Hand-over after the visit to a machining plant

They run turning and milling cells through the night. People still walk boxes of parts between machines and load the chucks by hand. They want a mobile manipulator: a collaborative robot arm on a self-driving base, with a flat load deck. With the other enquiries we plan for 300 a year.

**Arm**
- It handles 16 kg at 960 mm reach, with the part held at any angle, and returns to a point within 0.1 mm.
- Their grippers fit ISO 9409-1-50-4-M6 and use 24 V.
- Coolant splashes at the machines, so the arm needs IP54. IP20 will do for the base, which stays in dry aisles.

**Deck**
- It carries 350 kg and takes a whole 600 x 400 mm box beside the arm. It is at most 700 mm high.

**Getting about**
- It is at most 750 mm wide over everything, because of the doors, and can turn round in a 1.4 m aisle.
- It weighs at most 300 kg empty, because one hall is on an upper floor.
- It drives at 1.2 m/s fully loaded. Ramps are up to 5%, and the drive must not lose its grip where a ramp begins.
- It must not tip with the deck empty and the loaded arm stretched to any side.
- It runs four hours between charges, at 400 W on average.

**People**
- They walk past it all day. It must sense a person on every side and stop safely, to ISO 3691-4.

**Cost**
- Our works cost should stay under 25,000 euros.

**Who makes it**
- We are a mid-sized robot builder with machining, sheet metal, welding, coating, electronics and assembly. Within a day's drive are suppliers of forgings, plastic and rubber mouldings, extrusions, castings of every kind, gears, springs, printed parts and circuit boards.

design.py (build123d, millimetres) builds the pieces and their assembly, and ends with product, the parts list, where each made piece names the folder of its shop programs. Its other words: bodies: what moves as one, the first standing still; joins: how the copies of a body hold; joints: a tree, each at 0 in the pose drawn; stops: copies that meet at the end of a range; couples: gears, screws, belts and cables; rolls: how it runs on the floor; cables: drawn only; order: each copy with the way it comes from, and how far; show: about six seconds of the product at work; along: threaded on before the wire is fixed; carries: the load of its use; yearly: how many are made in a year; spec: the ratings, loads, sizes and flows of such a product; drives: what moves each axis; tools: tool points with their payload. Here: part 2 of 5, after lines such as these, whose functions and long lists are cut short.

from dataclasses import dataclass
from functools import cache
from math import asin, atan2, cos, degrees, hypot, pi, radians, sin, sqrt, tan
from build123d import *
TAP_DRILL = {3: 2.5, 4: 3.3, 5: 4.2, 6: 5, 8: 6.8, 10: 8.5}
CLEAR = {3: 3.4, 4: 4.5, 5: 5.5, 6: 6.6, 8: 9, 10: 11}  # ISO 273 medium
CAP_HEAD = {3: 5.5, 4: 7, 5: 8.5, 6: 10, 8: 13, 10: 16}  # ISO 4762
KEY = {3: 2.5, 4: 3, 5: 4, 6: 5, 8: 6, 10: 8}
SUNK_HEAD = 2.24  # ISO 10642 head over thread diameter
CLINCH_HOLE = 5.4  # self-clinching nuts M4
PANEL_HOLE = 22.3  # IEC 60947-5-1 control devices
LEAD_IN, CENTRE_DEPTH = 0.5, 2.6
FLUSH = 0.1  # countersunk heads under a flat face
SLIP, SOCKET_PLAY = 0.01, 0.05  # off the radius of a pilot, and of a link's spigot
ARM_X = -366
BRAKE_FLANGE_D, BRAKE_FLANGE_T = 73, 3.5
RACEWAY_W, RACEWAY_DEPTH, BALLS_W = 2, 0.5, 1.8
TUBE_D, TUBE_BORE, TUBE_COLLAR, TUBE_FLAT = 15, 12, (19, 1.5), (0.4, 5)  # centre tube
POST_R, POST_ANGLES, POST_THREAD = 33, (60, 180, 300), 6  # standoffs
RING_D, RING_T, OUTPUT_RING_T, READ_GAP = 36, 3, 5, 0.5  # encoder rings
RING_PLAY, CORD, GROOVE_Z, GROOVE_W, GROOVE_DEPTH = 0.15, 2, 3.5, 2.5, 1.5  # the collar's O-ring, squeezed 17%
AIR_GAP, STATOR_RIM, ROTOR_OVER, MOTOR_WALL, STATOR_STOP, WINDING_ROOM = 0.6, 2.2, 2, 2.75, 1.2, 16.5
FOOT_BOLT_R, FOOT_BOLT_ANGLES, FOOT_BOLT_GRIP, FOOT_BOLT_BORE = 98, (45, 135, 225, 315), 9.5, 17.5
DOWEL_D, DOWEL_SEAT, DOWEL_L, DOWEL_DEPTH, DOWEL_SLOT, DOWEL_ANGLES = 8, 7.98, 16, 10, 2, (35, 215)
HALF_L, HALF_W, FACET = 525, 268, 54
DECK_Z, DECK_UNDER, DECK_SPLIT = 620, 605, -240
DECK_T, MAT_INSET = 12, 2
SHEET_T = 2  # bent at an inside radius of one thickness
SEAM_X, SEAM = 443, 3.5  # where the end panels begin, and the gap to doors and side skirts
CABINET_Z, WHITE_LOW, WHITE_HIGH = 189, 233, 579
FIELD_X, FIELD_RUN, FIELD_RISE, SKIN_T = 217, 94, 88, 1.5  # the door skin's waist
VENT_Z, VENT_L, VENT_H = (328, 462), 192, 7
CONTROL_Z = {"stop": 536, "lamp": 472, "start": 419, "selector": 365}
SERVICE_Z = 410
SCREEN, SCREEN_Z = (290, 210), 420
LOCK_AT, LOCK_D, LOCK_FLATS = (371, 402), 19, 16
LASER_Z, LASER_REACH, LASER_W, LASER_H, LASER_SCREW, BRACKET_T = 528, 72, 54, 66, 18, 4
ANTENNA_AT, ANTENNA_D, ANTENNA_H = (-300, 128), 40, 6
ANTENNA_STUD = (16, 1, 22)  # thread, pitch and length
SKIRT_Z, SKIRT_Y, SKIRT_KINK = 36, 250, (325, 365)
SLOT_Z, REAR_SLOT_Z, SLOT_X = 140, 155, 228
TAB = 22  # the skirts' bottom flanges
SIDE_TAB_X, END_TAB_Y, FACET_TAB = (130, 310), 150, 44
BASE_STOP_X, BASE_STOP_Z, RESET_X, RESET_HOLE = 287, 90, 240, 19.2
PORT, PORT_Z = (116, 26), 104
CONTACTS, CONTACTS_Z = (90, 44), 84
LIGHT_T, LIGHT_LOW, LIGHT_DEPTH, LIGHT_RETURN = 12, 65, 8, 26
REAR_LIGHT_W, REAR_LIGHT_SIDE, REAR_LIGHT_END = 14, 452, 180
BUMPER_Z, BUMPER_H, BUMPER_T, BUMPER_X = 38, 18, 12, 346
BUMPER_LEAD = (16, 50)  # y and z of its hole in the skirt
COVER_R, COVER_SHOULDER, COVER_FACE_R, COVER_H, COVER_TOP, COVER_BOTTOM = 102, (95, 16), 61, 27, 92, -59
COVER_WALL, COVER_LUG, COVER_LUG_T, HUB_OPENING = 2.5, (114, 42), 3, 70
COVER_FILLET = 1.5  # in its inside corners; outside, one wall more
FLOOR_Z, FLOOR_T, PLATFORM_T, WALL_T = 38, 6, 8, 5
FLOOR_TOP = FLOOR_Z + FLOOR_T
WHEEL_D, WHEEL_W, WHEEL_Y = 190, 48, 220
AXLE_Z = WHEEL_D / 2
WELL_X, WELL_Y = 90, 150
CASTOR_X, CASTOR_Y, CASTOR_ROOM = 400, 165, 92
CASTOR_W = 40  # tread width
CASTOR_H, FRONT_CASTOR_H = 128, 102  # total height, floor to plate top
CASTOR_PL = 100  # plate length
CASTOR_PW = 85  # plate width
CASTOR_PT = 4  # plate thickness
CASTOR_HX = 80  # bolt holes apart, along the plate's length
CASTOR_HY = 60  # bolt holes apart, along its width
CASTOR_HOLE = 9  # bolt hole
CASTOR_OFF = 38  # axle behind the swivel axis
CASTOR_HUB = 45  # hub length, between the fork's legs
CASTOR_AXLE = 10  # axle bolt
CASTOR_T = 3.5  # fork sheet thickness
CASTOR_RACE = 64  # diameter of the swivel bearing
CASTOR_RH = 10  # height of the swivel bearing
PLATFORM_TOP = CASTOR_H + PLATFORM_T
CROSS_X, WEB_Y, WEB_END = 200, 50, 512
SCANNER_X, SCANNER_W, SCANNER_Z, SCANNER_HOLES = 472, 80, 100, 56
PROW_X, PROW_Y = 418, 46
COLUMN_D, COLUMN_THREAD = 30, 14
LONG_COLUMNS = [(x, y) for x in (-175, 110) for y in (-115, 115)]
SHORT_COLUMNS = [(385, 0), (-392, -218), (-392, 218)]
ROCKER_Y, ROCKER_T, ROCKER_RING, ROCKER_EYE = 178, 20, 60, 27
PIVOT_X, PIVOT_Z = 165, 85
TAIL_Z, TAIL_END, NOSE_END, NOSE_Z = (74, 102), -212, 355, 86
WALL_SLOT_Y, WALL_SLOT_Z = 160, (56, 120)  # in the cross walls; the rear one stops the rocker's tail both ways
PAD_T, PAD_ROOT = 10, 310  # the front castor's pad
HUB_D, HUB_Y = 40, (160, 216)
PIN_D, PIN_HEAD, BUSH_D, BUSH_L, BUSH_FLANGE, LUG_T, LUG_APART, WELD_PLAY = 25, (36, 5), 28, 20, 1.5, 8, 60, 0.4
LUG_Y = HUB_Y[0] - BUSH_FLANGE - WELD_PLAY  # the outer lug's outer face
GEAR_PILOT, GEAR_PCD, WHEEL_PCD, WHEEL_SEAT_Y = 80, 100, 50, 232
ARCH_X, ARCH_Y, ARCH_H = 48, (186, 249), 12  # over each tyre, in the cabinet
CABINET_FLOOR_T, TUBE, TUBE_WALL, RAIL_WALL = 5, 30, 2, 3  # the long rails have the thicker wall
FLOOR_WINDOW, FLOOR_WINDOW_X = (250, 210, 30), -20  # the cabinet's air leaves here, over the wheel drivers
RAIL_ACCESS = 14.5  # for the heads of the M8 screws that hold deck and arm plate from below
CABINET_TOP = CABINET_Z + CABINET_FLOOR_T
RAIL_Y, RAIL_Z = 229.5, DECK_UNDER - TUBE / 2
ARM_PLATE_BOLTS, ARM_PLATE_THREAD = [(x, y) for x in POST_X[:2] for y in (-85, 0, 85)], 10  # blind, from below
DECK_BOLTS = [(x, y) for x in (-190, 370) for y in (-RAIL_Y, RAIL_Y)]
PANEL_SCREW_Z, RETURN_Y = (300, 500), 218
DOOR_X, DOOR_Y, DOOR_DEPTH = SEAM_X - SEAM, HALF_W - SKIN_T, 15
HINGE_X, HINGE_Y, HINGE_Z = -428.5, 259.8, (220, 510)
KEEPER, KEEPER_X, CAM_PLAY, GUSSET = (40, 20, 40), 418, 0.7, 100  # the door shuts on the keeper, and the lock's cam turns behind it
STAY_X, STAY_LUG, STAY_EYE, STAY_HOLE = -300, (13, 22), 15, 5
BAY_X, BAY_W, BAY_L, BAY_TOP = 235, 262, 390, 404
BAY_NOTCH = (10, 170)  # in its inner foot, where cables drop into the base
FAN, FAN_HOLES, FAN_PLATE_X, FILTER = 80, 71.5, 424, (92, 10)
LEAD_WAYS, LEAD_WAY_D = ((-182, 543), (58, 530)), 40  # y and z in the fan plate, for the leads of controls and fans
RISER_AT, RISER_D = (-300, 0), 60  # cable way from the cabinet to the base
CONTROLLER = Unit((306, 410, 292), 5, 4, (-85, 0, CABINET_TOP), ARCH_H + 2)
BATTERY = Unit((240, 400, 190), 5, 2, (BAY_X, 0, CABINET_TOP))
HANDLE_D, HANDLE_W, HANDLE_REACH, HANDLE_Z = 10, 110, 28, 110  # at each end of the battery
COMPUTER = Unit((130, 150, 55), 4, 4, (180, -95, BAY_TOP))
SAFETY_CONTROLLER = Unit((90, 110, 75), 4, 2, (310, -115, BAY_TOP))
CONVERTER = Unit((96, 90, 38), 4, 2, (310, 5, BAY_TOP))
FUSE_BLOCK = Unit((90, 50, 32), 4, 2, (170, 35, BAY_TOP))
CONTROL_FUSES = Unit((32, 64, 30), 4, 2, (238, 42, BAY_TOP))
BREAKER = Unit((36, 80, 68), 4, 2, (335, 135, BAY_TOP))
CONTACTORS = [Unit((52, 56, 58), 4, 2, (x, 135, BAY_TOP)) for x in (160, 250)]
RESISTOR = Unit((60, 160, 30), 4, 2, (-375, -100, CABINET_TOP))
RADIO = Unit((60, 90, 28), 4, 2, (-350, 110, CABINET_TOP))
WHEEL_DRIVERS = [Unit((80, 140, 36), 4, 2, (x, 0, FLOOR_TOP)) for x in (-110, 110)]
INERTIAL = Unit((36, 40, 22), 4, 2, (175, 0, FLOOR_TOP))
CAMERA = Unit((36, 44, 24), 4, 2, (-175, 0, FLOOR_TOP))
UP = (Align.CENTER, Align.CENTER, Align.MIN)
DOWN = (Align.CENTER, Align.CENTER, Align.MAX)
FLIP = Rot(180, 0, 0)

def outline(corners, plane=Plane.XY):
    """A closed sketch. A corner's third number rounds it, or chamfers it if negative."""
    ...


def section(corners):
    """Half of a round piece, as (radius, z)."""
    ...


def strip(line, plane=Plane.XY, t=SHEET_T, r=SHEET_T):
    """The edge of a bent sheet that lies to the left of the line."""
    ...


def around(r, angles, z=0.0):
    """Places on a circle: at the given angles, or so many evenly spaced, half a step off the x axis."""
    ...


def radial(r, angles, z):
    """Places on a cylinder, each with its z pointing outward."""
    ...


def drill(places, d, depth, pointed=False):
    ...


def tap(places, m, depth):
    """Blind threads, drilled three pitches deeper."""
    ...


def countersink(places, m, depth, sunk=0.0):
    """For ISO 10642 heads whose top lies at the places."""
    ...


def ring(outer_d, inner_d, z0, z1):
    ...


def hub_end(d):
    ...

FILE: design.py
@cache
def make_rotor(d):
    with BuildPart() as rotor:
        revolve(ring(d.gap_d - 2 * AIR_GAP, d.rotor_bore, d.stack_z - ROTOR_OVER, hub_end(d)), Axis.Z)
        with Locations(*around(d.gap_d / 2 - AIR_GAP, 20, d.stack_z - ROTOR_OVER)):
            Box(5, 0.5, d.stack + 2 * ROTOR_OVER, align=UP, mode=Mode.SUBTRACT)
    return rotor.part


@cache
def make_ring(outer_d, inner_d, height):
    with BuildPart() as part:
        revolve(ring(outer_d, inner_d, 0, height), Axis.Z)
    return part.part


@cache
def make_inner_ring(outer_d, bore, width):
    """Of a deep groove ball bearing, with its raceway."""
    with BuildPart() as part:
        revolve(ring(outer_d, bore, 0, width), Axis.Z)
        revolve(ring(outer_d, outer_d - 2 * RACEWAY_DEPTH, (width - RACEWAY_W) / 2, (width + RACEWAY_W) / 2), Axis.Z, mode=Mode.SUBTRACT)
    return part.part


@cache
def make_outer_ring(outer_d, bore, width):
    with BuildPart() as part:
        revolve(ring(outer_d, bore, 0, width), Axis.Z)
        revolve(ring(bore, bore - 2 * RACEWAY_DEPTH, (width - BALLS_W) / 2, (width + BALLS_W) / 2), Axis.Z)
    return part.part


RING_SCREW = radial(RING_D / 2, (0,), OUTPUT_RING_T / 2)


@cache
def make_output_ring():
    """Set to its read head with a feeler gauge, and held by a set screw on the tube's flat, so that the board under it can be changed."""
    with BuildPart() as part:
        revolve(ring(RING_D, TUBE_D + 0.01, 0, OUTPUT_RING_T), Axis.Z)
        drill(RING_SCREW, 3, RING_D / 2)
    return part.part


@cache
def make_o_ring(d):
    """As it lies in the collar's groove, stretched by 1 mm."""
    with BuildPart() as seal:
        Torus(d.collar_r - GROOVE_DEPTH + CORD / 2, CORD / 2)
    return seal.part


@cache
def make_brake_body(b):
    with BuildPart() as body:
        Cylinder(b.d / 2, b.height, align=UP)
        with Locations(*around(POST_R + 2, POST_ANGLES, BRAKE_FLANGE_T)):
            Cylinder(6.5, b.height, align=UP, mode=Mode.SUBTRACT)
        Cylinder(BRAKE_FLANGE_D / 2, BRAKE_FLANGE_T, align=UP)
        revolve(section([(0, 0), (b.shaft / 2 + 3.4, 0), (b.shaft / 2 + 3.4, BRAKE_FLANGE_T), (25.4, BRAKE_FLANGE_T), (25.4, BRAKE_FLANGE_T + 2.6),
                         (b.shaft / 2 + 3.4, BRAKE_FLANGE_T + 2.6), (b.shaft / 2 + 3.4, b.height), (0, b.height)]), Axis.Z, mode=Mode.SUBTRACT)
        drill(around(POST_R, POST_ANGLES, BRAKE_FLANGE_T), CLEAR[3], BRAKE_FLANGE_T)
    return body.part


@cache
def make_brake_disc(b):
    with BuildPart() as disc:
        revolve(section([(0, 2), (b.shaft / 2 + 3, 2), (b.shaft / 2 + 3, BRAKE_FLANGE_T + 0.3), (25, BRAKE_FLANGE_T + 0.3), (25, BRAKE_FLANGE_T + 2.3),
                         (b.shaft / 2 + 3, BRAKE_FLANGE_T + 2.3), (b.shaft / 2 + 3, 10), (0, 10)]), Axis.Z)
        with BuildSketch():
            Circle(b.shaft / 2)
            Rectangle(b.flats + 0.04, b.shaft + 2, mode=Mode.INTERSECT)
        extrude(amount=10, mode=Mode.SUBTRACT)
    return disc.part


@cache
def make_cable_bush():
    """Lines each mouth of a centre tube; it is pulled out to let a plug through."""
    tight = TUBE_BORE / 2 + 0.2
    with BuildPart() as bush:
        revolve(section([(5, -1, 0.4), (TUBE_D / 2, -1), (TUBE_D / 2, 0), (tight, 0), (tight, 6, -0.4), (5, 6)]), Axis.Z)
    return bush.part


@cache
def make_block(length, width, height):
    """Read heads, gap pads, lamp strips and lock keepers."""
    with BuildPart() as block:
        Box(length, width, height, align=UP)
    return block.part


STANDOFF_STUD = 9


@cache
def make_standoff(length):
    with BuildPart() as standoff:
        with BuildSketch():
            RegularPolygon(2.75, 6, major_radius=False)
        extrude(amount=length)
        Cylinder(1.5, STANDOFF_STUD, align=DOWN)
        drill([Pos(0, 0, length)], 3, 7)
    return standoff.part


PORT_STUD, SOCKET_MOUTH = 8, 7


@cache
def make_tool_port(m, flange_d, height, socket):
    """The teach button or the M8 tool socket, screwed into the flange's side while its leads hang free."""
    with BuildPart() as port:
        revolve(section([(0, -PORT_STUD), (m / 2, -PORT_STUD), (m / 2, 0), (flange_d / 2, 0), (flange_d / 2, height, -0.8), (0, height)]), Axis.Z)
        if socket:
            drill([Pos(0, 0, height)], 8, SOCKET_MOUTH)
            with Locations((0, 0, height - SOCKET_MOUTH)):
                Cylinder(2.7, SOCKET_MOUTH - 1, align=UP)
    return port.part


def key_socket(across_flats, z, depth):
    with BuildSketch(Plane.XY.offset(z)) as hexagon:
        RegularPolygon(across_flats / 2, 6, major_radius=False)
    extrude(hexagon.sketch, amount=-depth, mode=Mode.SUBTRACT)


@cache
def make_cap_screw(m, length):  # ISO 4762
    with BuildPart() as screw:
        Cylinder(m / 2, length, align=DOWN)
        Cylinder(CAP_HEAD[m] / 2, m, align=UP)
        key_socket(KEY[m], m, 0.55 * m)
    return screw.part


@cache
def make_countersunk_screw(m, length):  # ISO 10642
    head = SUNK_HEAD * m / 2
    with BuildPart() as screw:
        revolve(section([(0, 0), (head, 0), (m / 2, m / 2 - head), (m / 2, -length), (0, -length)]), Axis.Z)
        key_socket({4: 2.5, 5: 3, 6: 4}[m], 0, 0.4 * m)
    return screw.part


@cache
def make_button_screw(m, length):  # ISO 7380
    with BuildPart() as screw:
        revolve(section([(0, -length), (m / 2, -length), (m / 2, 0), (0.95 * m, 0), (0.95 * m, 0.1 * m), (0.7 * m, 0.4 * m), (0.4 * m, 0.55 * m), (0, 0.55 * m)]), Axis.Z)
        key_socket({3: 2, 4: 2.5}[m], 0.55 * m, 0.35 * m)
    return screw.part


@cache
def make_set_screw(m, length):  # ISO 4026
    with BuildPart() as screw:
        revolve(section([(0, -length), (m / 2, -length, -0.12 * m), (m / 2, 0), (0, 0)]), Axis.Z)
        key_socket(m / 2, 0, m)
    return screw.part


@cache
def make_dowel():  # ISO 2338
    with BuildPart() as dowel:
        revolve(section([(0, 0), (DOWEL_D / 2, 0, -LEAD_IN), (DOWEL_D / 2, DOWEL_L, -LEAD_IN), (0, DOWEL_L)]), Axis.Z)
    return dowel.part


# ---------------------------------------------------------------- vehicle: outlines and places
TURN = Rot(0, 0, 180)  # to the other end or side
ENDS = (Pos(), TURN)


def end_line(x, inset=0.0):
    """Round the front end, from x on the right side to x on the left."""
    l, w, c = HALF_L - inset, HALF_W - inset, FACET - inset * (2 - sqrt(2))
    return [(x, -w), (l - c, -w), (l, c - w), (l, w - c), (l - c, w), (x, w)]


def end_corners(x, inset, r):
    line = end_line(x, inset)
    return [line[0], *[(*p, r) for p in line[1:-1]], line[-1]]


def both_ends(corners):
    return corners + [(-c[0], -c[1], *c[2:]) for c in corners]


def facing(x, y, z, way):
    """A place on an upright panel: z points out of it, y up."""
    return Plane(origin=(x, y, z), x_dir=(-way[1], way[0], 0), z_dir=(*way, 0)).location


def on_facet(side, z):
    return facing(HALF_L - FACET / 2, side * (HALF_W - FACET / 2), z, (1, side))


def on_end(y, z):
    return facing(HALF_L, y, z, (1, 0))


def on_side(x, y, z):
    return facing(x, -y, z, (0, -1))


def spots(points, z=0.0):
    return [Pos(x, y, z) for x, y in points]


def grid(dx, dy):
    return [(i * dx / 2, j * dy / 2) for i in (-1, 1) for j in (-1, 1)]


def unit_holes(units):
    return [(u.at[0] + x, u.at[1] + y) for u in units for x, y in u.holes]


def window(places, sketch):
    for at in places:
        extrude(at * sketch, amount=-SHEET_T, mode=Mode.SUBTRACT)


def rounded(width, height, r):
    return outline([(x, y, r) for x, y in ((-width / 2, -height / 2), (width / 2, -height / 2), (width / 2, height / 2), (-width / 2, height / 2))])


def bottom_flange(at, length):
    """Folded in under the floor plate; at lies on the panel's face, level with the flange's underside."""
    across = Plane(at * Rot(0, -90, 0))
    extrude(strip([(-TAB, 0), (0, 0), (0, 2 * SHEET_T + 1)], across), amount=length / 2, both=True)


TAB_SCREW_IN = 14
SIDE_TAB_SCREWS = [(i * x, TAB_SCREW_IN - SKIRT_Y) for i in (-1, 1) for x in (SIDE_TAB_X[0] + 20, SIDE_TAB_X[1] - 20)]
END_TAB_SCREWS = [(HALF_L - TAB_SCREW_IN, y) for y in (30 - END_TAB_Y, END_TAB_Y - 30)] + [tuple((on_facet(j, 0) * Pos(0, 0, -TAB_SCREW_IN)).position)[:2] for j in (-1, 1)]
CASTORS = grid(2 * CASTOR_X, 2 * CASTOR_Y)
CASTOR_SCREWS = [(CASTOR_X + x, j * CASTOR_Y + y) for j in (-1, 1) for x, y in grid(CASTOR_HY, CASTOR_HX)]
SCANNER_SCREWS = [(SCANNER_X + x, y) for x, y in grid(SCANNER_HOLES, SCANNER_HOLES)]
FLOOR_UNITS = [*WHEEL_DRIVERS, INERTIAL, CAMERA]
BAY_UNITS = [COMPUTER, SAFETY_CONTROLLER, CONVERTER, FUSE_BLOCK, CONTROL_FUSES, BREAKER, *CONTACTORS]
BAY_SCREWS = [(BAY_X + x, y) for x, y in grid(BAY_W + 26, BAY_L - 60)]
FLOOR_THREADS = both_ends(SIDE_TAB_SCREWS + END_TAB_SCREWS) + unit_holes(FLOOR_UNITS)
CABINET_THREADS = {4: BAY_SCREWS + unit_holes([RESISTOR, RADIO]), 5: unit_holes([CONTROLLER, BATTERY])}
FRAME_Y = RAIL_Y + TUBE / 2
INNER_Y = RAIL_Y - TUBE / 2


# ---------------------------------------------------------------- chassis
@cache
def make_floor_plate():
    inset = 2 * SHEET_T + 0.5
    waist, (kink_in, kink_out) = SKIRT_Y - inset, SKIRT_KINK
    half = [(WELL_X, -WELL_Y, 8), (WELL_X, -waist, 3), (kink_in + 2, -waist), *end_corners(kink_out + 2, inset, 3), (kink_in + 2, waist), (WELL_X, waist, 3), (WELL_X, WELL_Y, 8)]
    with BuildPart() as plate:
        extrude(outline(both_ends(half)), amount=FLOOR_T)
        drill(spots(CASTORS, FLOOR_T), 2 * CASTOR_ROOM, FLOOR_T)
        drill(spots(both_ends(SCANNER_SCREWS), FLOOR_T), 12, FLOOR_T)
        drill(spots([CAMERA.at[:2]], FLOOR_T), 16, FLOOR_T)
        drill(spots(FLOOR_THREADS, FLOOR_T), 4, FLOOR_T)
    return plate.part


def platform():
    inset = SHEET_T + 0.5
    waist, (kink_in, kink_out) = SKIRT_Y - inset, SKIRT_KINK
    with BuildPart() as plate:
        with BuildSketch():
            add(outline([(CROSS_X + WALL_T, -waist), (kink_in + 1, -waist), *end_corners(kink_out + 1, inset, 3), (kink_in + 1, waist), (CROSS_X + WALL_T, waist)]))
            with Locations((SCANNER_X + 20, 0)):
                RectangleRounded(SCANNER_W + 44, SCANNER_W + 4, 4, mode=Mode.SUBTRACT)
            for j in (-1, 1):  # the corner lights leave with their skirt, along x
                half, depth = j * (LIGHT_T / 2 + 1), -LIGHT_DEPTH - 1
                mouth, side, end = ((on_facet(j, 0) * Pos(x, 0, z)).position for x, z in ((half, 0), (half, depth), (-half, depth)))
                add(outline([(mouth.X, mouth.Y), (side.X, side.Y), (end.X, end.Y), (HALF_L, end.Y)]), mode=Mode.SUBTRACT)
        extrude(amount=PLATFORM_T)
    return plate.part


@cache
def make_rear_platform():
    with BuildPart() as plate:
        add(platform())
        drill([Pos(-RISER_AT[0], 0, PLATFORM_T)], RISER_D, PLATFORM_T)
        drill(spots(CASTOR_SCREWS, PLATFORM_T), 8, PLATFORM_T)
    return plate.part


@cache
def make_front_platform():
    """It carries no castors, and is cut open behind the prow."""
    near, side = CROSS_X + 20, WEB_Y + WALL_T + 10
    with BuildPart() as plate:
        add(platform())
        with BuildSketch():
            add(outline([(near, 10 - WEB_Y, 8), (355, 10 - WEB_Y, 8), (355, WEB_Y - 10, 8), (near, WEB_Y - 10, 8)]))
            for j in (-1, 1):
                add(outline([(near, j * side, 8), (375, j * side, 8), (near, j * 228, 8)][::j]))
        extrude(amount=PLATFORM_T, mode=Mode.SUBTRACT)
    return plate.part


@cache
def make_cross_wall():
    with BuildPart() as wall:
        with BuildSketch():
            with Locations((0, (FLOOR_TOP + CABINET_Z) / 2)):
                Rectangle(2 * (SKIRT_Y - 5), CABINET_Z - FLOOR_TOP)
            with Locations((0, AXLE_Z)):
                RectangleRounded(2 * WEB_Y - 16, 48, 10, mode=Mode.SUBTRACT)
            with Locations(*[(j * SKIRT_Y, sum(WALL_SLOT_Z) / 2) for j in (-1, 1)]):
                RectangleRounded(2 * (SKIRT_Y - WALL_SLOT_Y), WALL_SLOT_Z[1] - WALL_SLOT_Z[0], 5, mode=Mode.SUBTRACT)
        extrude(amount=WALL_T)
    return wall.part


WEB_WINDOWS = (270, 370)


@cache
def make_web():
    with BuildPart() as web:
        with BuildSketch():
            add(outline([(CROSS_X + WALL_T, FLOOR_TOP), (WEB_END, FLOOR_TOP), (WEB_END, CASTOR_H), (CROSS_X + WALL_T, CASTOR_H)]))
            with Locations(*[(x, (FLOOR_TOP + CASTOR_H) / 2) for x in WEB_WINDOWS]):
                SlotOverall(70, 44, mode=Mode.SUBTRACT)
        extrude(amount=WALL_T)
    return web.part


@cache
def make_scanner_shelf():
    with BuildPart() as shelf:
        Box(SCANNER_W, 2 * WEB_Y, WALL_T, align=DOWN)
        drill(spots(grid(SCANNER_HOLES, SCANNER_HOLES)), CLEAR[5], WALL_T)
    return shelf.part


@cache
def make_prow():
    """The back wall of a scanner slot, just behind the edges of the front scanner's 270 degree fan; at the rear, the side skirts leave 194 degrees."""
    waist = SKIRT_Y - 3
    with BuildPart() as prow:
        extrude(strip([(SLOT_X, -waist), (PROW_X, -PROW_Y), (PROW_X, PROW_Y), (SLOT_X, waist)]), amount=CABINET_Z - PLATFORM_TOP, dir=(0, 0, 1))
    return prow.part


def column(height):
    with BuildPart() as bar:
        Cylinder(COLUMN_D / 2, height, align=UP)
        tap([Pos(0, 0, height)], 6, COLUMN_THREAD)
    return bar.part


@cache
def make_long_column():
    return column(CABINET_Z - FLOOR_TOP)


@cache
def make_short_column():
    return column(CABINET_Z - PLATFORM_TOP)


@cache
def make_pivot_lug():
    """Stands in the corner between floor plate and front wall."""
    foot, wall, top = FLOOR_TOP - PIVOT_Z, CROSS_X - PIVOT_X, PLATFORM_TOP - PIVOT_Z
    with BuildPart() as lug:
        extrude(outline([(-wall, foot), (wall, foot, -6), (wall, top), (20, top), (-25, 10, 20)]), amount=LUG_T)
        drill([Pos(0, 0, LUG_T)], PIN_D, LUG_T)
    return lug.part


GEAR_SCREW_ANGLES = (0, 90, 180, 270)
ROCKER_PIVOT = Pos(PIVOT_X, PIVOT_Z - AXLE_Z, ROCKER_T)
PAD_TOP = FRONT_CASTOR_H + PAD_T


@cache
def make_rocker():
    """The beam, about the wheel's axis: the tail behind the wheel, then the eye for the hub, and the nose that is let into the castor's pad."""
    low, high = TAIL_Z
    belly = PIVOT_Z - ROCKER_EYE
    side = [(TAIL_END, low, 4), (-180, low), (-30, 62), (30, 44), (85, belly), (PIVOT_X, belly), (PAD_ROOT, 70), (NOSE_END, NOSE_Z), (NOSE_END, PAD_TOP),
            (130, PAD_TOP, 60), (20, 150), (-30, 118), (-180, high), (TAIL_END, high, 4)]
    with BuildPart() as beam:
        with BuildSketch():
            Circle(ROCKER_RING)
            add(outline([(c[0], c[1] - AXLE_Z, *c[2:]) for c in side]))
        extrude(amount=ROCKER_T)
        drill([Pos(0, 0, ROCKER_T)], GEAR_PILOT + 2 * SLIP, ROCKER_T)
        drill([ROCKER_PIVOT], HUB_D + 0.2, ROCKER_T)
        drill(around(GEAR_PCD / 2, GEAR_SCREW_ANGLES, ROCKER_T), 6, ROCKER_T)
    return beam.part


HUB_L = HUB_Y[1] - HUB_Y[0]


@cache
def make_rocker_hub():
    with BuildPart() as hub:
        revolve(section([(BUSH_D / 2, 0), (HUB_D / 2, 0, -1), (HUB_D / 2, HUB_L, -1), (BUSH_D / 2, HUB_L)]), Axis.Z)
    return hub.part


@cache
def make_castor_pad():
    """About the swivel's axis; turned over, it serves the other side."""
    root, nose, x, y = PAD_ROOT - CASTOR_X, NOSE_END - CASTOR_X, CASTOR_PW / 2, CASTOR_PL / 2
    near, far = (ROCKER_Y - CASTOR_Y + j * ROCKER_T / 2 for j in (-1, 1))
    with BuildPart() as pad:
        extrude(outline([(root, near - 12), (-x, -y, 10), (x, -y, 10), (x, y, 10), (-x, y, 10), (root, far + 12), (root, far), (nose, far), (nose, near), (root, near)]), amount=PAD_T)
        drill(spots(grid(CASTOR_HY, CASTOR_HX), PAD_T), 8, PAD_T)
    return pad.part


PIN_Y = HUB_Y[1] + BUSH_FLANGE + 0.2  # under its head
CLIP_GROOVE, CLIP_T, CLIP_SLOT = 23.9, 1.2, 1.3  # DIN 471 25
CLIP_Z = LUG_Y - LUG_APART - LUG_T - PIN_Y


@cache
def make_pivot_pin():
    """Held in two lugs; the rocker swings on the part that stands out of them."""
    r, groove, tip = PIN_D / 2 - 0.02, CLIP_Z, CLIP_Z - 5
    with BuildPart() as pin:
        revolve(section([(0, PIN_HEAD[1]), (PIN_HEAD[0] / 2, PIN_HEAD[1], -LEAD_IN), (PIN_HEAD[0] / 2, 0), (r, 0), (r, groove), (CLIP_GROOVE / 2, groove), (CLIP_GROOVE / 2, groove - CLIP_SLOT),
                         (r, groove - CLIP_SLOT), (r, tip, -1), (CENTRE_DEPTH * tan(radians(30)), tip), (0, tip + CENTRE_DEPTH)]), Axis.Z)
    return pin.part


# ---------------------------------------------------------------- skirts, lights and covers
COVER_SCREWS = grid(2 * COVER_LUG[0], 2 * COVER_LUG[1])
WHEEL_COVER_AT = on_side(0, SKIRT_Y, AXLE_Z)
BASE_STOPS = [on_side(x, SKIRT_Y, BASE_STOP_Z) for x in (-BASE_STOP_X, BASE_STOP_X)]
RESET_AT = on_side(RESET_X, SKIRT_Y, BASE_STOP_Z)
WALL_Z = SKIRT_Z + 2 * SHEET_T


def side_skirt(reset):
    kink_in, kink_out = SKIRT_KINK
    line = [(-DOOR_X, -HALF_W), (-kink_out, -HALF_W), (-kink_in, -SKIRT_Y), (kink_in, -SKIRT_Y), (kink_out, -HALF_W), (DOOR_X, -HALF_W)]
    with BuildPart() as skirt:
        extrude(strip(line, Plane.XY.offset(WALL_Z)), amount=CABINET_Z - 1 - WALL_Z, dir=(0, 0, 1))
        with Locations((SLOT_X, 0, SLOT_Z)):
            Box(HALF_L, 3 * HALF_W, 100, align=(Align.MIN, Align.CENTER, Align.MIN), mode=Mode.SUBTRACT)
        for i in (-1, 1):
            bottom_flange(on_side(i * sum(SIDE_TAB_X) / 2, SKIRT_Y, SKIRT_Z), SIDE_TAB_X[1] - SIDE_TAB_X[0])
        drill([WHEEL_COVER_AT], 2 * HUB_OPENING, SHEET_T)
        drill([WHEEL_COVER_AT * at for at in spots(COVER_SCREWS)], CLINCH_HOLE, SHEET_T)
        drill(BASE_STOPS, PANEL_HOLE, SHEET_T)
        if reset:
            drill([RESET_AT], RESET_HOLE, SHEET_T)
        drill(spots(SIDE_TAB_SCREWS, FLOOR_Z), CLEAR[5], SHEET_T)
    return skirt.part


@cache
def make_right_skirt():
    return side_skirt(reset=True)


@cache
def make_left_skirt():
    with BuildPart() as skirt:
        add(mirror(side_skirt(reset=False), Plane.XZ, mode=Mode.PRIVATE))
    return skirt.part


def end_skirt(top):
    with BuildPart() as skirt:
        extrude(strip(end_line(SEAM_X), Plane.XY.offset(WALL_Z)), amount=top - WALL_Z, dir=(0, 0, 1))
        bottom_flange(on_end(0, SKIRT_Z), 2 * END_TAB_Y)
        for j in (-1, 1):
            bottom_flange(on_facet(j, SKIRT_Z), FACET_TAB)
        drill(spots(END_TAB_SCREWS, FLOOR_Z), CLEAR[5], SHEET_T)
        drill([on_end(*BUMPER_LEAD)], 5, SHEET_T)
    return skirt.part


HATCH_SCREWS = [on_end(j * (PORT[0] / 2 - 8), PORT_Z) for j in (-1, 1)]
CONTACT_SCREWS = [on_end(j * (CONTACTS[0] / 2 - 12), CONTACTS_Z) for j in (-1, 1)]


@cache
def make_front_skirt():
    with BuildPart() as skirt:
        add(end_skirt(SLOT_Z))
        window([on_facet(j, SLOT_Z) for j in (-1, 1)], rounded(LIGHT_T + 0.4, 2 * (SLOT_Z - LIGHT_LOW), 0))
        window([on_end(0, PORT_Z)], rounded(PORT[0] - 32, PORT[1] - 8, 3))
        drill(HATCH_SCREWS, CLINCH_HOLE, SHEET_T)
    return skirt.part


@cache
def make_rear_skirt():
    with BuildPart() as skirt:
        add(end_skirt(REAR_SLOT_Z))
        with Locations(*[(REAR_LIGHT_SIDE + 50, j * (REAR_LIGHT_END + 50), SLOT_Z) for j in (-1, 1)]):
            Box(100.6, 100.6, 30, align=UP, mode=Mode.SUBTRACT)
        drill(CONTACT_SCREWS, CLEAR[4], SHEET_T)
        drill([on_end(0, CONTACTS_Z)], 22, SHEET_T)
    return skirt.part


@cache
def make_service_hatch():
    with BuildPart() as hatch:
        extrude(rounded(*PORT, 3), amount=SHEET_T)
        drill(spots([(j * (PORT[0] / 2 - 8), 0) for j in (-1, 1)], SHEET_T), CLEAR[4], SHEET_T)
    return hatch.part


@cache
def make_front_diffuser():
    """An upright bar in the corner facet that hooks over the slot's floor; its foot is bonded inside the skirt. x points out of the facet."""
    top, foot = SLOT_Z + 1, LIGHT_LOW - 15
    with BuildPart() as diffuser:
        extrude(outline([(-LIGHT_DEPTH, foot), (-SHEET_T, foot), (-SHEET_T, LIGHT_LOW), (0.5, LIGHT_LOW), (0.5, top, 4), (-LIGHT_RETURN, top, 2), (-LIGHT_RETURN, PLATFORM_TOP), (-LIGHT_DEPTH, PLATFORM_TOP)]), amount=LIGHT_T)
    return diffuser.part


@cache
def make_rear_diffuser():
    """A level bar round the corner facet."""
    outer, inner = end_line(REAR_LIGHT_SIDE), end_line(REAR_LIGHT_SIDE, REAR_LIGHT_W)
    with BuildPart() as diffuser:
        extrude(outline([outer[0], (*outer[1], 4), (*outer[2], 4), (outer[2][0], -REAR_LIGHT_END), (inner[2][0], -REAR_LIGHT_END), (*inner[2], 4), (*inner[1], 4), inner[0]]), amount=REAR_SLOT_Z - SLOT_Z)
    return diffuser.part


def cover_dome(inset):
    r, shoulder, height = COVER_R - inset, (COVER_SHOULDER[0] - inset, COVER_SHOULDER[1] - 0.6 * inset), COVER_H - inset
    lean = COVER_H * tan(radians(4))
    with BuildPart() as dome:
        revolve(section([(0, 0), (r, 0), (*shoulder, 5 - inset), (COVER_FACE_R + 7, height - 1.5, 6), (COVER_FACE_R + 1.5 - 0.4 * inset, height - 1.5), (COVER_FACE_R - 0.4 * inset, height), (0, height)]), Axis.Z)
        top, bottom = COVER_TOP - inset, COVER_BOTTOM + inset
        extrude(outline([(bottom, 0), (top, 0), (top - lean, COVER_H), (bottom + lean, COVER_H)], Plane.YZ), amount=2 * COVER_R, both=True, mode=Mode.INTERSECT)
        flats = [face for face in dome.faces().filter_by(GeomType.PLANE) if abs(face.normal_at().Y) > 0.9]
        fillet([edge for face in flats for edge in face.edges().sort_by(Axis.Z)[1:]], COVER_FILLET + COVER_WALL - inset)
    return dome.part


@cache
def make_wheel_cover():
    x, y = COVER_LUG
    wing = [(x - 34, -y - 14), (x - 14, -y - 10, 6), (x + 10, -y - 10, 8), (x + 10, 10 - y, 8), (x - 2, 20 - y, 8), (x - 2, y - 20, 8), (x + 10, y - 10, 8), (x + 10, y + 10, 8), (x - 14, y + 10, 6), (x - 34, y + 14)]
    with BuildPart() as cover:
        extrude(outline(both_ends(wing)), amount=COVER_LUG_T)
        add(cover_dome(0))
        roots = cover.edges().filter_by(GeomType.CIRCLE).filter_by_position(Axis.Z, COVER_LUG_T - 0.1, COVER_LUG_T + 0.1)
        fillet([edge for edge in roots if edge.radius > COVER_SHOULDER[0]], COVER_FILLET)
        add(cover_dome(COVER_WALL), mode=Mode.SUBTRACT)
        drill(spots(COVER_SCREWS, COVER_LUG_T), CLEAR[4], COVER_LUG_T)
    return cover.part


# ---------------------------------------------------------------- cabinet
@cache
def make_cabinet_floor():
    x, notch = ARCH_X - 2 * SHEET_T, ARCH_Y[0] + 2 * SHEET_T
    half = [(x, -notch, 5), (x, -FRAME_Y), (SEAM_X + 1, -FRAME_Y), *end_corners(SEAM_X + 1, SHEET_T, SHEET_T), (SEAM_X + 1, FRAME_Y), (x, FRAME_Y), (x, notch, 5)]
    with BuildPart() as floor:
        with BuildSketch():
            add(outline(both_ends(half)))
            with Locations((FLOOR_WINDOW_X, 0)):
                RectangleRounded(*FLOOR_WINDOW, mode=Mode.SUBTRACT)
            with Locations(RISER_AT):
                Circle(RISER_D / 2, mode=Mode.SUBTRACT)
        extrude(amount=CABINET_FLOOR_T)
        countersink(spots(LONG_COLUMNS + SHORT_COLUMNS, CABINET_FLOOR_T - FLUSH), 6, CABINET_FLOOR_T, FLUSH)
        for m, points in CABINET_THREADS.items():
            drill(spots(points, CABINET_FLOOR_T), m, CABINET_FLOOR_T)
    return floor.part


@cache
def make_wheel_arch():
    """A shallow box over the tyre's notch; its corners are welded shut with it."""
    x, y, relief = ARCH_X, (ARCH_Y[1] - ARCH_Y[0]) / 2, 2 * SHEET_T + 1
    with BuildPart() as arch:
        for half, other, plane in ((x, y, Plane.XZ), (y, x, Plane.YZ)):
            extrude(strip([(half, 0), (half, ARCH_H), (-half, ARCH_H), (-half, 0)], plane), amount=other - relief, both=True)
    return arch.part


def frame_tube(start, end, holes, d, access, wall=TUBE_WALL):
    """Square tube along z, with holes in its +x wall; through the wall behind them, the screws go in."""
    with BuildPart() as tube:
        with BuildSketch(Plane.XY.offset(start)):
            RectangleRounded(TUBE, TUBE, 2 * wall)
            RectangleRounded(TUBE - 2 * wall, TUBE - 2 * wall, wall, mode=Mode.SUBTRACT)
        extrude(amount=end - start)
        for angle, size in ((0, d), (180, access)):
            if size:
                drill([radial(TUBE / 2, (angle,), z)[0] for z in holes], size, wall)
    return tube.part


POST_TUBE = (CABINET_TOP, DECK_UNDER - TUBE, PANEL_SCREW_Z, CLEAR[4], 9)
LONG_TUBE = (-SEAM_X, SEAM_X, sorted({x for x, y in DECK_BOLTS}), CLEAR[8], RAIL_ACCESS, RAIL_WALL)
CROSS_TUBE = (-INNER_Y, INNER_Y, sorted({y for x, y in ARM_PLATE_BOLTS}), CLEAR[8], RAIL_ACCESS)


@cache
def make_post():
    return frame_tube(*POST_TUBE)


@cache
def make_long_rail():
    return frame_tube(*LONG_TUBE)


@cache
def make_cross_rail():
    return frame_tube(*CROSS_TUBE)


@cache
def make_gusset():
    with BuildPart() as gusset:
        extrude(outline([(0, 0, -8), (GUSSET, 0), (GUSSET, 12), (12, GUSSET), (0, GUSSET)]), amount=WALL_T)
    return gusset.part


@cache
def make_lock_keeper():
    return make_block(*KEEPER)

@cache
def make_stay_lug():
    """Hangs from y = 0: one in the corner under a door's top flange, and one under the rail. Turned over, one stands on the cabinet floor for the battery's rope."""
    width, height = STAY_LUG
    with BuildPart() as lug:
        extrude(outline([(0, 0, -2.5), (0, -height, 4), (width, -height, 4), (width, 0)]), amount=WALL_T)
        drill([Pos(width / 2, -STAY_EYE, WALL_T)], STAY_HOLE, WALL_T)
    return lug.part


FAN_SCREWS = [(j * FAN_HOLES / 2, j * FAN_HOLES / 2) for j in (-1, 1)]
FAN_NUTS = [Pos(x, z + y, SHEET_T) for z in VENT_Z for x, y in FAN_SCREWS]


@cache
def make_fan_plate():
    """Closes the front of the frame: the fans can only draw their air from the vents, and the front posts' load goes to the prow."""
    with BuildPart() as plate:
        with BuildSketch():
            add(outline([(-INNER_Y, CABINET_TOP), (INNER_Y, CABINET_TOP), (INNER_Y, DECK_UNDER - TUBE), (-INNER_Y, DECK_UNDER - TUBE)]))
            for z in VENT_Z:
                for y in range(-32, 33, 8):  # a finger guard
                    with Locations((0, z + y)):
                        SlotOverall(2 * sqrt((FAN / 2 - 2) ** 2 - y ** 2), 6, mode=Mode.SUBTRACT)
        extrude(amount=SHEET_T)
        drill(FAN_NUTS, CLINCH_HOLE, SHEET_T)
        drill(spots(LEAD_WAYS, SHEET_T), LEAD_WAY_D, SHEET_T)
    return plate.part


def wrap(low, high, returns):
    """A sheet round one end of the cabinet, with or without edges turned in against the posts."""
    line = [(SEAM_X, -RETURN_Y), *end_line(SEAM_X), (SEAM_X, RETURN_Y)] if returns else end_line(SEAM_X + 1)
    with BuildPart() as sheet:
        extrude(strip(line, Plane.XY.offset(low)), amount=high - low, dir=(0, 0, 1))
    return sheet.part


@cache
def make_lower_band():
    return wrap(CABINET_Z, WHITE_LOW - 0.5, returns=False)


@cache
def make_upper_band():
    return wrap(WHITE_HIGH + 0.5, DECK_UNDER - 0.5, returns=True)


PANEL_SCREWS = [facing(SEAM_X, j * RAIL_Y, z, (-1, 0)) for j in (-1, 1) for z in PANEL_SCREW_Z]
SCREEN_SCREWS = grid(SCREEN[0] - 16, SCREEN[1] - 16)


@cache
def make_front_panel():
    with BuildPart() as panel:
        add(wrap(WHITE_LOW, WHITE_HIGH, returns=True))
        window([on_end(0, z) for z in VENT_Z], rounded(VENT_L, VENT_H, VENT_H / 2 - 0.5))
        drill([on_facet(-1, CONTROL_Z[name]) for name in ("stop", "start", "selector")], PANEL_HOLE, SHEET_T)
        drill([on_facet(-1, CONTROL_Z["lamp"])], RESET_HOLE, SHEET_T)
        drill(PANEL_SCREWS, CLINCH_HOLE, SHEET_T)
    return panel.part


@cache
def make_rear_panel():
    with BuildPart() as panel:
        add(wrap(WHITE_LOW, WHITE_HIGH, returns=True))
        window([on_end(0, SCREEN_Z)], rounded(SCREEN[0] - 30, SCREEN[1] - 30, 3))
        drill([on_end(0, SCREEN_Z) * at for at in spots(SCREEN_SCREWS)], CLEAR[4], SHEET_T)
        drill([on_facet(j, CONTROL_Z["stop"]) for j in (-1, 1)], PANEL_HOLE, SHEET_T)
        drill([on_facet(1, SERVICE_Z)], RESET_HOLE, SHEET_T)
        drill([on_facet(-1, SERVICE_Z)], PANEL_HOLE, SHEET_T)  # the brake release
        drill(PANEL_SCREWS, CLINCH_HOLE, SHEET_T)
    return panel.part


LASER_AT = on_side(0, DOOR_Y, LASER_Z)
LASER_SCREWS = [(-LASER_SCREW, 0), (LASER_SCREW, 0)]
LOCK_PLACE = on_side(LOCK_AT[0], HALF_W, LOCK_AT[1])


def lock_hole():
    with BuildSketch() as hole:
        Circle(LOCK_D / 2 + 0.15)
        Rectangle(2 * LOCK_D, LOCK_FLATS + 0.3, mode=Mode.INTERSECT)
    return hole.sketch


@cache
def make_door():
    top, back = DECK_UNDER - 1, DOOR_DEPTH - DOOR_Y
    with BuildPart() as door:
        extrude(strip([(back, top), (-DOOR_Y, top), (-DOOR_Y, CABINET_Z), (back, CABINET_Z)], Plane.YZ), amount=DOOR_X, both=True)
        extrude(LOCK_PLACE * lock_hole(), amount=-SKIN_T - SHEET_T, mode=Mode.SUBTRACT)
        drill([LASER_AT * at for at in spots(LASER_SCREWS)], CLEAR[4], SHEET_T)
        drill([LASER_AT], 12, SHEET_T)
    return door.part


@cache
def make_door_skin():
    """The raised, waisted panel that is bonded to a door and stiffens it."""
    wide, low, high = FIELD_X + FIELD_RUN, WHITE_LOW, WHITE_HIGH
    lower = [(-DOOR_X, low), (-wide, low, 25), (-FIELD_X, low + FIELD_RISE, 25), (FIELD_X, low + FIELD_RISE, 25), (wide, low, 25), (DOOR_X, low)]
    with BuildPart() as skin:
        extrude(outline(lower + [(-c[0], low + high - c[1], *c[2:]) for c in lower]), amount=SKIN_T)
        drill([Pos(*LOCK_AT, SKIN_T)], LOCK_D + 0.6, SKIN_T)
    return skin.part


@cache
def make_laser_bracket():
    half = LASER_H / 2
    with BuildPart() as bracket:
        extrude(strip([(half, LASER_REACH), (-half, LASER_REACH), (-half, 0), (half, 0)], Plane.YZ, BRACKET_T, BRACKET_T), amount=LASER_W / 2, both=True)
        fillet(bracket.edges().filter_by(Axis.Z).group_by(Axis.Y)[-1].group_by(Axis.Z)[-1], LASER_W / 2 - 1)
        fillet(bracket.edges().filter_by(Axis.Z).group_by(Axis.Y)[-1].group_by(Axis.Z)[0], 8)
        drill(spots(LASER_SCREWS, BRACKET_T), CLEAR[4], BRACKET_T)
        drill([Pos(0, 0, BRACKET_T)], 12, BRACKET_T)
    return bracket.part


ARM_PLATE_T = DECK_Z - DECK_UNDER
FOOT_BOLTS = [Pos(ARM_X, 0) * at for at in around(FOOT_BOLT_R, FOOT_BOLT_ANGLES)]
FOOT_DOWELS = [Pos(ARM_X, 0) * at for at in around(FOOT_BOLT_R, DOWEL_ANGLES)]


@cache
def make_arm_plate():
    top = Pos(0, 0, ARM_PLATE_T)
    with BuildPart() as plate:
        extrude(outline([(-c[0], -c[1], *c[2:]) for c in end_corners(1 - DECK_SPLIT, 0, 2 * SHEET_T)]), amount=ARM_PLATE_T)
        drill([top * Pos(ARM_X, 0)], RISER_D, ARM_PLATE_T)
        drill([top * Pos(*ANTENNA_AT)], ANTENNA_STUD[0] + 0.5, ARM_PLATE_T)
        drill([top * at for at in FOOT_BOLTS], 10, ARM_PLATE_T)
        drill([top * at for at in FOOT_DOWELS], DOWEL_SEAT, ARM_PLATE_T)
        drill([at * FLIP for at in spots(ARM_PLATE_BOLTS)], 8, ARM_PLATE_THREAD)
        drill([at * FLIP for at in spots(ARM_PLATE_BOLTS)], TAP_DRILL[8], ARM_PLATE_THREAD + 2, pointed=True)
    return plate.part


@cache
def make_deck_plate():
    with BuildPart() as plate:
        extrude(outline(end_corners(DECK_SPLIT + 1, 0, 2 * SHEET_T)), amount=DECK_T)
        drill(spots(DECK_BOLTS, DECK_T), 8, DECK_T)
    return plate.part


@cache
def make_deck_mat():
    with BuildPart() as mat:
        extrude(outline(end_corners(DECK_SPLIT + 1 + MAT_INSET, MAT_INSET, 2 * SHEET_T)), amount=ARM_PLATE_T - DECK_T)
    return mat.part


@cache
def make_battery_bay():
    """A hood over the battery, whose top is the shelf for the electrics."""
    left, right = BAY_X - BAY_W / 2, BAY_X + BAY_W / 2
    foot = CABINET_TOP + SHEET_T
    with BuildPart() as bay:
        extrude(strip([(right + TAB, foot), (right, foot), (right, BAY_TOP), (left, BAY_TOP), (left, foot), (left - TAB, foot)], Plane.XZ), amount=BAY_L / 2, both=True)
        with BuildSketch(Plane.XY.offset(CABINET_TOP)):
            with Locations((left - TAB, 0)):
                RectangleRounded(2 * BAY_NOTCH[0], BAY_NOTCH[1], 5)
        extrude(amount=SHEET_T, mode=Mode.SUBTRACT)
        drill(spots(BAY_SCREWS, foot), CLEAR[4], SHEET_T)
        drill(spots(unit_holes(BAY_UNITS), BAY_TOP), CLINCH_HOLE, SHEET_T)
    return bay.part


# ---------------------------------------------------------------- vehicle: bought parts
@cache
def make_unit(u, fins=0, handles=False):
    """A bought box with its feet; its plugs and terminals aren't drawn"""
    length, width, height = u.size
    with BuildPart() as unit:
        with BuildSketch(Plane.XY.offset(u.foot_t)):
            RectangleRounded(length, width, 3)
        extrude(amount=height)
        with Locations(*[(i * (length - u.foot) / 2, 0) for i in (-1, 1)]):
            Box(u.foot, width + 2 * u.foot, u.foot_t, align=UP)
        drill(spots(u.holes, u.foot_t), CLEAR[u.m], u.foot_t)
        if fins:
            with Locations((0, 0, u.foot_t + height)):
                with GridLocations((length - 16) / fins, 0, fins, 1):
                    Box(4, 0.5 * width, 6, align=DOWN, mode=Mode.SUBTRACT)
        for j in (-1, 1) if handles else ():
            x, root, tip = HANDLE_W / 2 + HANDLE_D, j * width / 2, j * (width / 2 + HANDLE_REACH + HANDLE_D)
            extrude(strip([(j * x, root), (j * x, tip), (-j * x, tip), (-j * x, root)], Plane.XY.offset(HANDLE_Z), HANDLE_D, HANDLE_D), amount=HANDLE_D, both=True)
    return unit.part


GEAR_FLANGE_T, WHEEL_SEAT, WHEEL_WEB = 8, WHEEL_SEAT_Y - ROCKER_Y + ROCKER_T / 2, 8


@cache
def make_gearmotor_case():
    """z = 0 bears on the rocker's inner face, +z points to the wheel."""
    with BuildPart() as case:
        revolve(section([(0, -154), (36, -154, -2), (36, -GEAR_FLANGE_T), (58, -GEAR_FLANGE_T), (58, 0), (GEAR_PILOT / 2, 0), (GEAR_PILOT / 2, ROCKER_T, -LEAD_IN), (38, ROCKER_T),
                         (38, WHEEL_SEAT - 4, -1), (32, WHEEL_SEAT - 4), (32, WHEEL_SEAT - 24), (0, WHEEL_SEAT - 24)]), Axis.Z)
        extrude(outline([(x, y, -10) for x, y in ((-40, -40), (40, -40), (40, 40), (-40, 40))], Plane.XY.offset(-118)), amount=118 - GEAR_FLANGE_T)
        drill(around(GEAR_PCD / 2, GEAR_SCREW_ANGLES), CLEAR[6], GEAR_FLANGE_T)
    return case.part


@cache
def make_gearmotor_output():
    with BuildPart() as output:
        revolve(section([(0, WHEEL_SEAT - 23.7), (31.7, WHEEL_SEAT - 23.7), (31.7, WHEEL_SEAT), (14, WHEEL_SEAT), (14, WHEEL_SEAT + 4, -LEAD_IN), (0, WHEEL_SEAT + 4)]), Axis.Z)
        drill(around(WHEEL_PCD / 2, 6, WHEEL_SEAT), 6, 10)
    return output.part


WHEEL_IN = WHEEL_Y - WHEEL_W / 2 - ROCKER_Y + ROCKER_T / 2
TREAD = 13


@cache
def make_wheel_centre():
    rim, out = AXLE_Z - TREAD, WHEEL_IN + WHEEL_W
    with BuildPart() as wheel:
        revolve(section([(14, WHEEL_SEAT), (rim - 7, WHEEL_SEAT, 5), (rim - 6, WHEEL_IN), (rim, WHEEL_IN), (rim, out), (rim - 7, out), (rim - 10, WHEEL_SEAT + WHEEL_WEB), (14, WHEEL_SEAT + WHEEL_WEB)]), Axis.Z)
        drill(around(WHEEL_PCD / 2, 6, WHEEL_SEAT + WHEEL_WEB), CLEAR[6], WHEEL_WEB)
    return wheel.part


@cache
def make_tyre():
    with BuildPart() as tyre:
        revolve(section([(AXLE_Z - TREAD, WHEEL_IN), (AXLE_Z, WHEEL_IN, 5), (AXLE_Z, WHEEL_IN + WHEEL_W, 5), (AXLE_Z - TREAD, WHEEL_IN + WHEEL_W)]), Axis.Z)
    return tyre.part


@cache
def make_flanged_bush():  # ISO 3547
    with BuildPart() as bush:
        revolve(section([(PIN_D / 2, -BUSH_L), (BUSH_D / 2, -BUSH_L, -LEAD_IN), (BUSH_D / 2, 0), (17.5, 0), (17.5, BUSH_FLANGE), (PIN_D / 2, BUSH_FLANGE)]), Axis.Z)
    return bush.part


@cache
def make_circlip():  # DIN 471
    r = CLIP_GROOVE / 2
    with BuildPart() as clip:
        with BuildSketch():
            Circle(r + 3)
            with Locations(*[(r + 2, j * 3.5) for j in (-1, 1)]):
                Circle(2.5)
                Circle(1, mode=Mode.SUBTRACT)
            Circle(r, mode=Mode.SUBTRACT)
            Rectangle(3 * r, 2.5, align=(Align.MIN, Align.CENTER), mode=Mode.SUBTRACT)
        extrude(amount=CLIP_T)
    return clip.part


@cache
def make_nut(d, across_flats, height):
    with BuildPart() as nut:
        with BuildSketch():
            RegularPolygon(across_flats / 2, 6, major_radius=False)
            Circle(d / 2, mode=Mode.SUBTRACT)
        extrude(amount=height)
    return nut.part


@cache
def make_clinch_nut():
    with BuildPart() as nut:
        revolve(section([(2, -0.9), (CLINCH_HOLE / 2, -0.9), (CLINCH_HOLE / 2, 0), (3.95, 0), (3.95, 2), (2, 2)]), Axis.Z)
    return nut.part


@cache
def make_castor_plate():
    with BuildPart() as plate:
        with Locations((0, 0, -CASTOR_PT / 2)):
            Box(CASTOR_PL, CASTOR_PW, CASTOR_PT)
        fillet(plate.edges().filter_by(Axis.Z), 2.5 * CASTOR_PT)
        with GridLocations(CASTOR_HX, CASTOR_HY, 2, 2):
            Hole(CASTOR_HOLE / 2)
        with Locations((0, 0, -CASTOR_PT)):  # upper ball race
            Cone(0.36 * CASTOR_RACE, 0.46 * CASTOR_RACE, 0.45 * CASTOR_RH, rotation=(180, 0, 0), align=(Align.CENTER, Align.CENTER, Align.MIN))
        floor = CASTOR_PT + CASTOR_RH + CASTOR_T
        Cylinder(CASTOR_AXLE / 2 + 1, floor + 0.2, align=DOWN)  # king pin, riveted under the fork
        with Locations((0, 0, -floor - 0.2)):
            Cone(0.8 * CASTOR_AXLE + 1, 0.6 * CASTOR_AXLE, 0.3 * CASTOR_AXLE, rotation=(180, 0, 0), align=(Align.CENTER, Align.CENTER, Align.MIN))
        Cylinder(0.8 * CASTOR_AXLE, CASTOR_PT, mode=Mode.SUBTRACT)  # the pin's head lies sunk in the plate
    return plate.part


@cache
def make_castor_fork(d, height):
    top, axle = -CASTOR_PT - CASTOR_RH, d / 2 - height
    with BuildPart() as fork:
        with BuildSketch(Plane.YZ):  # bent sheet: a crown and two legs
            with Locations((0, top - height)):
                RectangleRounded(CASTOR_HUB + 2 * CASTOR_T, 2 * height, 2.5 * CASTOR_T)
                RectangleRounded(CASTOR_HUB, 2 * height - 2 * CASTOR_T, 1.5 * CASTOR_T, mode=Mode.SUBTRACT)
        extrude(amount=2 * d, both=True)
        with BuildSketch(Plane.XZ):  # outline from the side
            with Locations((-CASTOR_OFF, axle)):
                Circle(1.3 * CASTOR_AXLE)
            with Locations((0, top - CASTOR_RH / 2)):
                Rectangle(CASTOR_RACE, CASTOR_RH)
            make_hull()
        extrude(amount=d, both=True, mode=Mode.INTERSECT)
        with Locations((0, 0, top)):  # lower ball race
            Cone(CASTOR_RACE / 2, 0.46 * CASTOR_RACE, 0.5 * CASTOR_RH, align=(Align.CENTER, Align.CENTER, Align.MIN))
        with Locations((0, 0, top)):
            Cylinder(CASTOR_AXLE / 2 + 1.1, 3 * CASTOR_RH, mode=Mode.SUBTRACT)
        with Locations(Location((-CASTOR_OFF, 0, axle), (90, 0, 0))):
            Cylinder(CASTOR_AXLE / 2, CASTOR_HUB + 2 * CASTOR_T + 1.6 * CASTOR_AXLE)
        for side in (-1, 1):  # bolt head and nut
            with BuildSketch(Plane((-CASTOR_OFF, side * (CASTOR_HUB / 2 + CASTOR_T), axle), (1, 0, 0), (0, side, 0))):
                RegularPolygon(0.8 * CASTOR_AXLE, 6, major_radius=False)
            extrude(amount=0.65 * CASTOR_AXLE)
    return fork.part


@cache
def make_castor_wheel(d, height):
    with BuildPart() as wheel:
        with Locations(Location((-CASTOR_OFF, 0, d / 2 - height), (90, 0, 0))):
            Cylinder(d / 2, CASTOR_W)
        fillet(wheel.edges().filter_by(GeomType.CIRCLE), 0.16 * CASTOR_W)
        for side in (-1, 1):
            with Locations(Location((-CASTOR_OFF, side * CASTOR_W / 2, d / 2 - height), (90, 0, 0))):
                Cylinder(0.38 * d, 0.06 * CASTOR_W, mode=Mode.SUBTRACT)  # the rim lies in from the tread
                Cylinder(0.33 * d, 0.6 * CASTOR_W, mode=Mode.SUBTRACT)
        with Locations(Location((-CASTOR_OFF, 0, d / 2 - height), (90, 0, 0))):
            Cylinder(0.9 * CASTOR_AXLE + 2, CASTOR_HUB - 0.4)
            Cylinder(CASTOR_AXLE / 2 + 0.1, 2 * CASTOR_HUB, mode=Mode.SUBTRACT)
    return wheel.part


SCANNER_BODY_H = 44


@cache
def make_scanner_body():
    with BuildPart() as body:
        extrude(rounded(SCANNER_W, SCANNER_W, 14), amount=SCANNER_BODY_H)
        drill([at * FLIP for at in spots(grid(SCANNER_HOLES, SCANNER_HOLES))], 5, 9)
    return body.part


@cache
def make_scanner_window():
    with BuildPart() as hood:
        revolve(section([(0, 0), (30, 0), (36, 32), (36, 38, 2), (0, 38)]), Axis.Z)
    return hood.part


LASER_BASE_H = 20


@cache
def make_side_laser_body():
    with BuildPart() as body:
        extrude(rounded(LASER_W - 2, LASER_H - 4 * BRACKET_T, 6), amount=LASER_BASE_H)
        drill([at * FLIP for at in spots(LASER_SCREWS)], 4, 8)
    return body.part


@cache
def make_side_laser_window():
    with BuildPart() as hood:
        revolve(section([(0, 0), (24, 0), (21, 42, 4), (0, 42)]), Axis.Z)
    return hood.part


@cache
def make_bumper():
    with BuildPart() as edge:
        extrude(strip(end_line(BUMPER_X, -BUMPER_T), t=BUMPER_T, r=2 * SHEET_T), amount=BUMPER_H, dir=(0, 0, 1))
        outside = [e for e in edge.edges().filter_by(Axis.Z, reverse=True) if outer_edge(e)]
        fillet(outside, BUMPER_H / 2 - 2)
    return edge.part


def outer_edge(e):
    """True on the bumper's outer line."""
    p = e.position_at(0.5)
    return max(p.X - HALF_L, abs(p.Y) - HALF_W, (p.X + abs(p.Y) - HALF_L - HALF_W + FACET) / sqrt(2)) > 0.75 * BUMPER_T


PLUNGER_D, PLUNGER_L = 18, 7  # a stop button's stem in its body


@cache
def make_control(d, bezel_d, bezel_h, top_d, depth, plunger=0):
    """The body of a panel device: its bezel stands on z = 0, its threaded barrel goes through the panel."""
    with BuildPart() as body:
        revolve(section([(0, -depth), (d / 2 - 2, -depth), (d / 2 - 2, -14), (d / 2, -14), (d / 2, 0), (bezel_d / 2, 0), (bezel_d / 2, min(1.5, bezel_h / 2)), (top_d / 2, bezel_h), (0, bezel_h)]), Axis.Z)
        if plunger:
            drill([Pos(0, 0, bezel_h)], plunger, PLUNGER_L)
    return body.part


@cache
def make_mushroom(d):
    with BuildPart() as head:
        revolve(section([(0, -PLUNGER_L), (PLUNGER_D / 2, -PLUNGER_L), (PLUNGER_D / 2, 6), (d / 2, 6), (d / 2, 16, 4), (d / 4, 19), (0, 19.5)]), Axis.Z)
    return head.part


@cache
def make_lens(d, height):
    with BuildPart() as lens:
        revolve(section([(0, 0), (d / 2, 0), (d / 2, height, 0.6 * height), (0, height)]), Axis.Z)
    return lens.part


@cache
def make_selector_knob():
    with BuildPart() as knob:
        Cylinder(12, 3, align=UP)
        extrude(rounded(7, 26, 3), amount=15)
    return knob.part


CAM_Z, CAM_T, CAM_SQUARE, CAM_OFFSET = FRAME_Y - CAM_PLAY - HALF_W, 2, 7, 13.5


@cache
def make_lock_barrel():
    with BuildPart() as barrel:
        revolve(section([(6.6, -22), (LOCK_D / 2, -22), (LOCK_D / 2, 0), (12, 0), (12, 3, -1.2), (6.6, 3)]), Axis.Z)
        with Locations(*around(LOCK_FLATS / 2 + 2, (90, 270))):
            Box(4, LOCK_D, 22, align=DOWN, mode=Mode.SUBTRACT)
    return barrel.part


@cache
def make_lock_plug():
    with BuildPart() as plug:
        revolve(section([(0, CAM_Z), (6.5, CAM_Z), (6.5, 3), (0, 3)]), Axis.Z)
        with Locations((0, 0, CAM_Z)):
            Box(CAM_SQUARE, CAM_SQUARE, CAM_T - 0.2, align=DOWN)
        with Locations((0, 0, 3)):
            Box(1.8, 8, 10, align=DOWN, mode=Mode.SUBTRACT)
        drill([Pos(0, 0, CAM_Z - CAM_T) * FLIP], 4, 10)
    return plug.part


@cache
def make_lock_cam():
    with BuildPart() as cam:
        with BuildSketch(Plane.XY.offset(CAM_Z)):
            with Locations((CAM_OFFSET, 0)):
                SlotOverall(43, 16)
            Rectangle(CAM_SQUARE + 0.1, CAM_SQUARE + 0.1, mode=Mode.SUBTRACT)
        extrude(amount=-CAM_T)
    return cam.part


KNUCKLE_R, HINGE_PIN_D, LEAF_H, FORK_H, LEAF_BACK = 4.5, 6, 25, 12, 2
FORK_TOP = LEAF_H + 0.3 + FORK_H


@cache
def make_hinge_post_leaf():
    reach = HINGE_Y - FRAME_Y
    with BuildPart() as leaf:
        with BuildSketch(Plane.XY.offset(-FORK_H)):
            Circle(KNUCKLE_R)
            add(outline([(-LEAF_BACK, 0), (3, 0), (3, reach - 3), (11, reach - 3), (11, reach), (-LEAF_BACK, reach)]))
            Circle(HINGE_PIN_D / 2, mode=Mode.SUBTRACT)
        extrude(amount=FORK_H + FORK_TOP)
        Box(4 * KNUCKLE_R, 2 * (reach - 3), FORK_TOP - FORK_H, align=UP, mode=Mode.SUBTRACT)
    return leaf.part


@cache
def make_hinge_pin():
    """Its knurl, which bites into the fork's upper eye, isn't drawn"""
    r = HINGE_PIN_D / 2
    with BuildPart() as pin:
        revolve(section([(0, -FORK_H), (r, -FORK_H, -LEAD_IN), (r, FORK_TOP), (r + 1, FORK_TOP), (r + 1, FORK_TOP + 2), (0, FORK_TOP + 2)]), Axis.Z)
    return pin.part


@cache
def make_hinge_door_leaf():
    face = HINGE_Y - DOOR_Y + SHEET_T
    with BuildPart() as leaf:
        with BuildSketch():
            Circle(KNUCKLE_R)
            add(outline([(0, face), (25, face), (25, face + 3), (0, face + 3)]))
            Circle(HINGE_PIN_D / 2 + 0.05, mode=Mode.SUBTRACT)
        extrude(amount=LEAF_H)
    return leaf.part


@cache
def make_screen():
    with BuildPart() as screen:
        extrude(rounded(*SCREEN, 8), amount=8)
        extrude(rounded(SCREEN[0] - 32, SCREEN[1] - 32, 3), amount=-36)
        extrude(Pos(0, 0, 8) * rounded(SCREEN[0] - 44, SCREEN[1] - 44, 2), amount=-0.8, mode=Mode.SUBTRACT)
        drill([at * FLIP for at in spots(SCREEN_SCREWS)], 4, 7)
    return screen.part


@cache
def make_contact_block():
    with BuildPart() as block:
        extrude(rounded(*CONTACTS, 4), amount=9)
        drill([at * FLIP for at in spots([(j * (CONTACTS[0] / 2 - 12), 0) for j in (-1, 1)])], 4, 7)
    return block.part


@cache
def make_contact_pair():
    with BuildPart() as pair:
        with Locations((-22, 0, 9), (22, 0, 9)):
            Box(30, 32, 2, align=UP)
        with Locations((0, 0, 9)):  # the pilot contact
            Box(6, 20, 2, align=UP)
    return pair.part
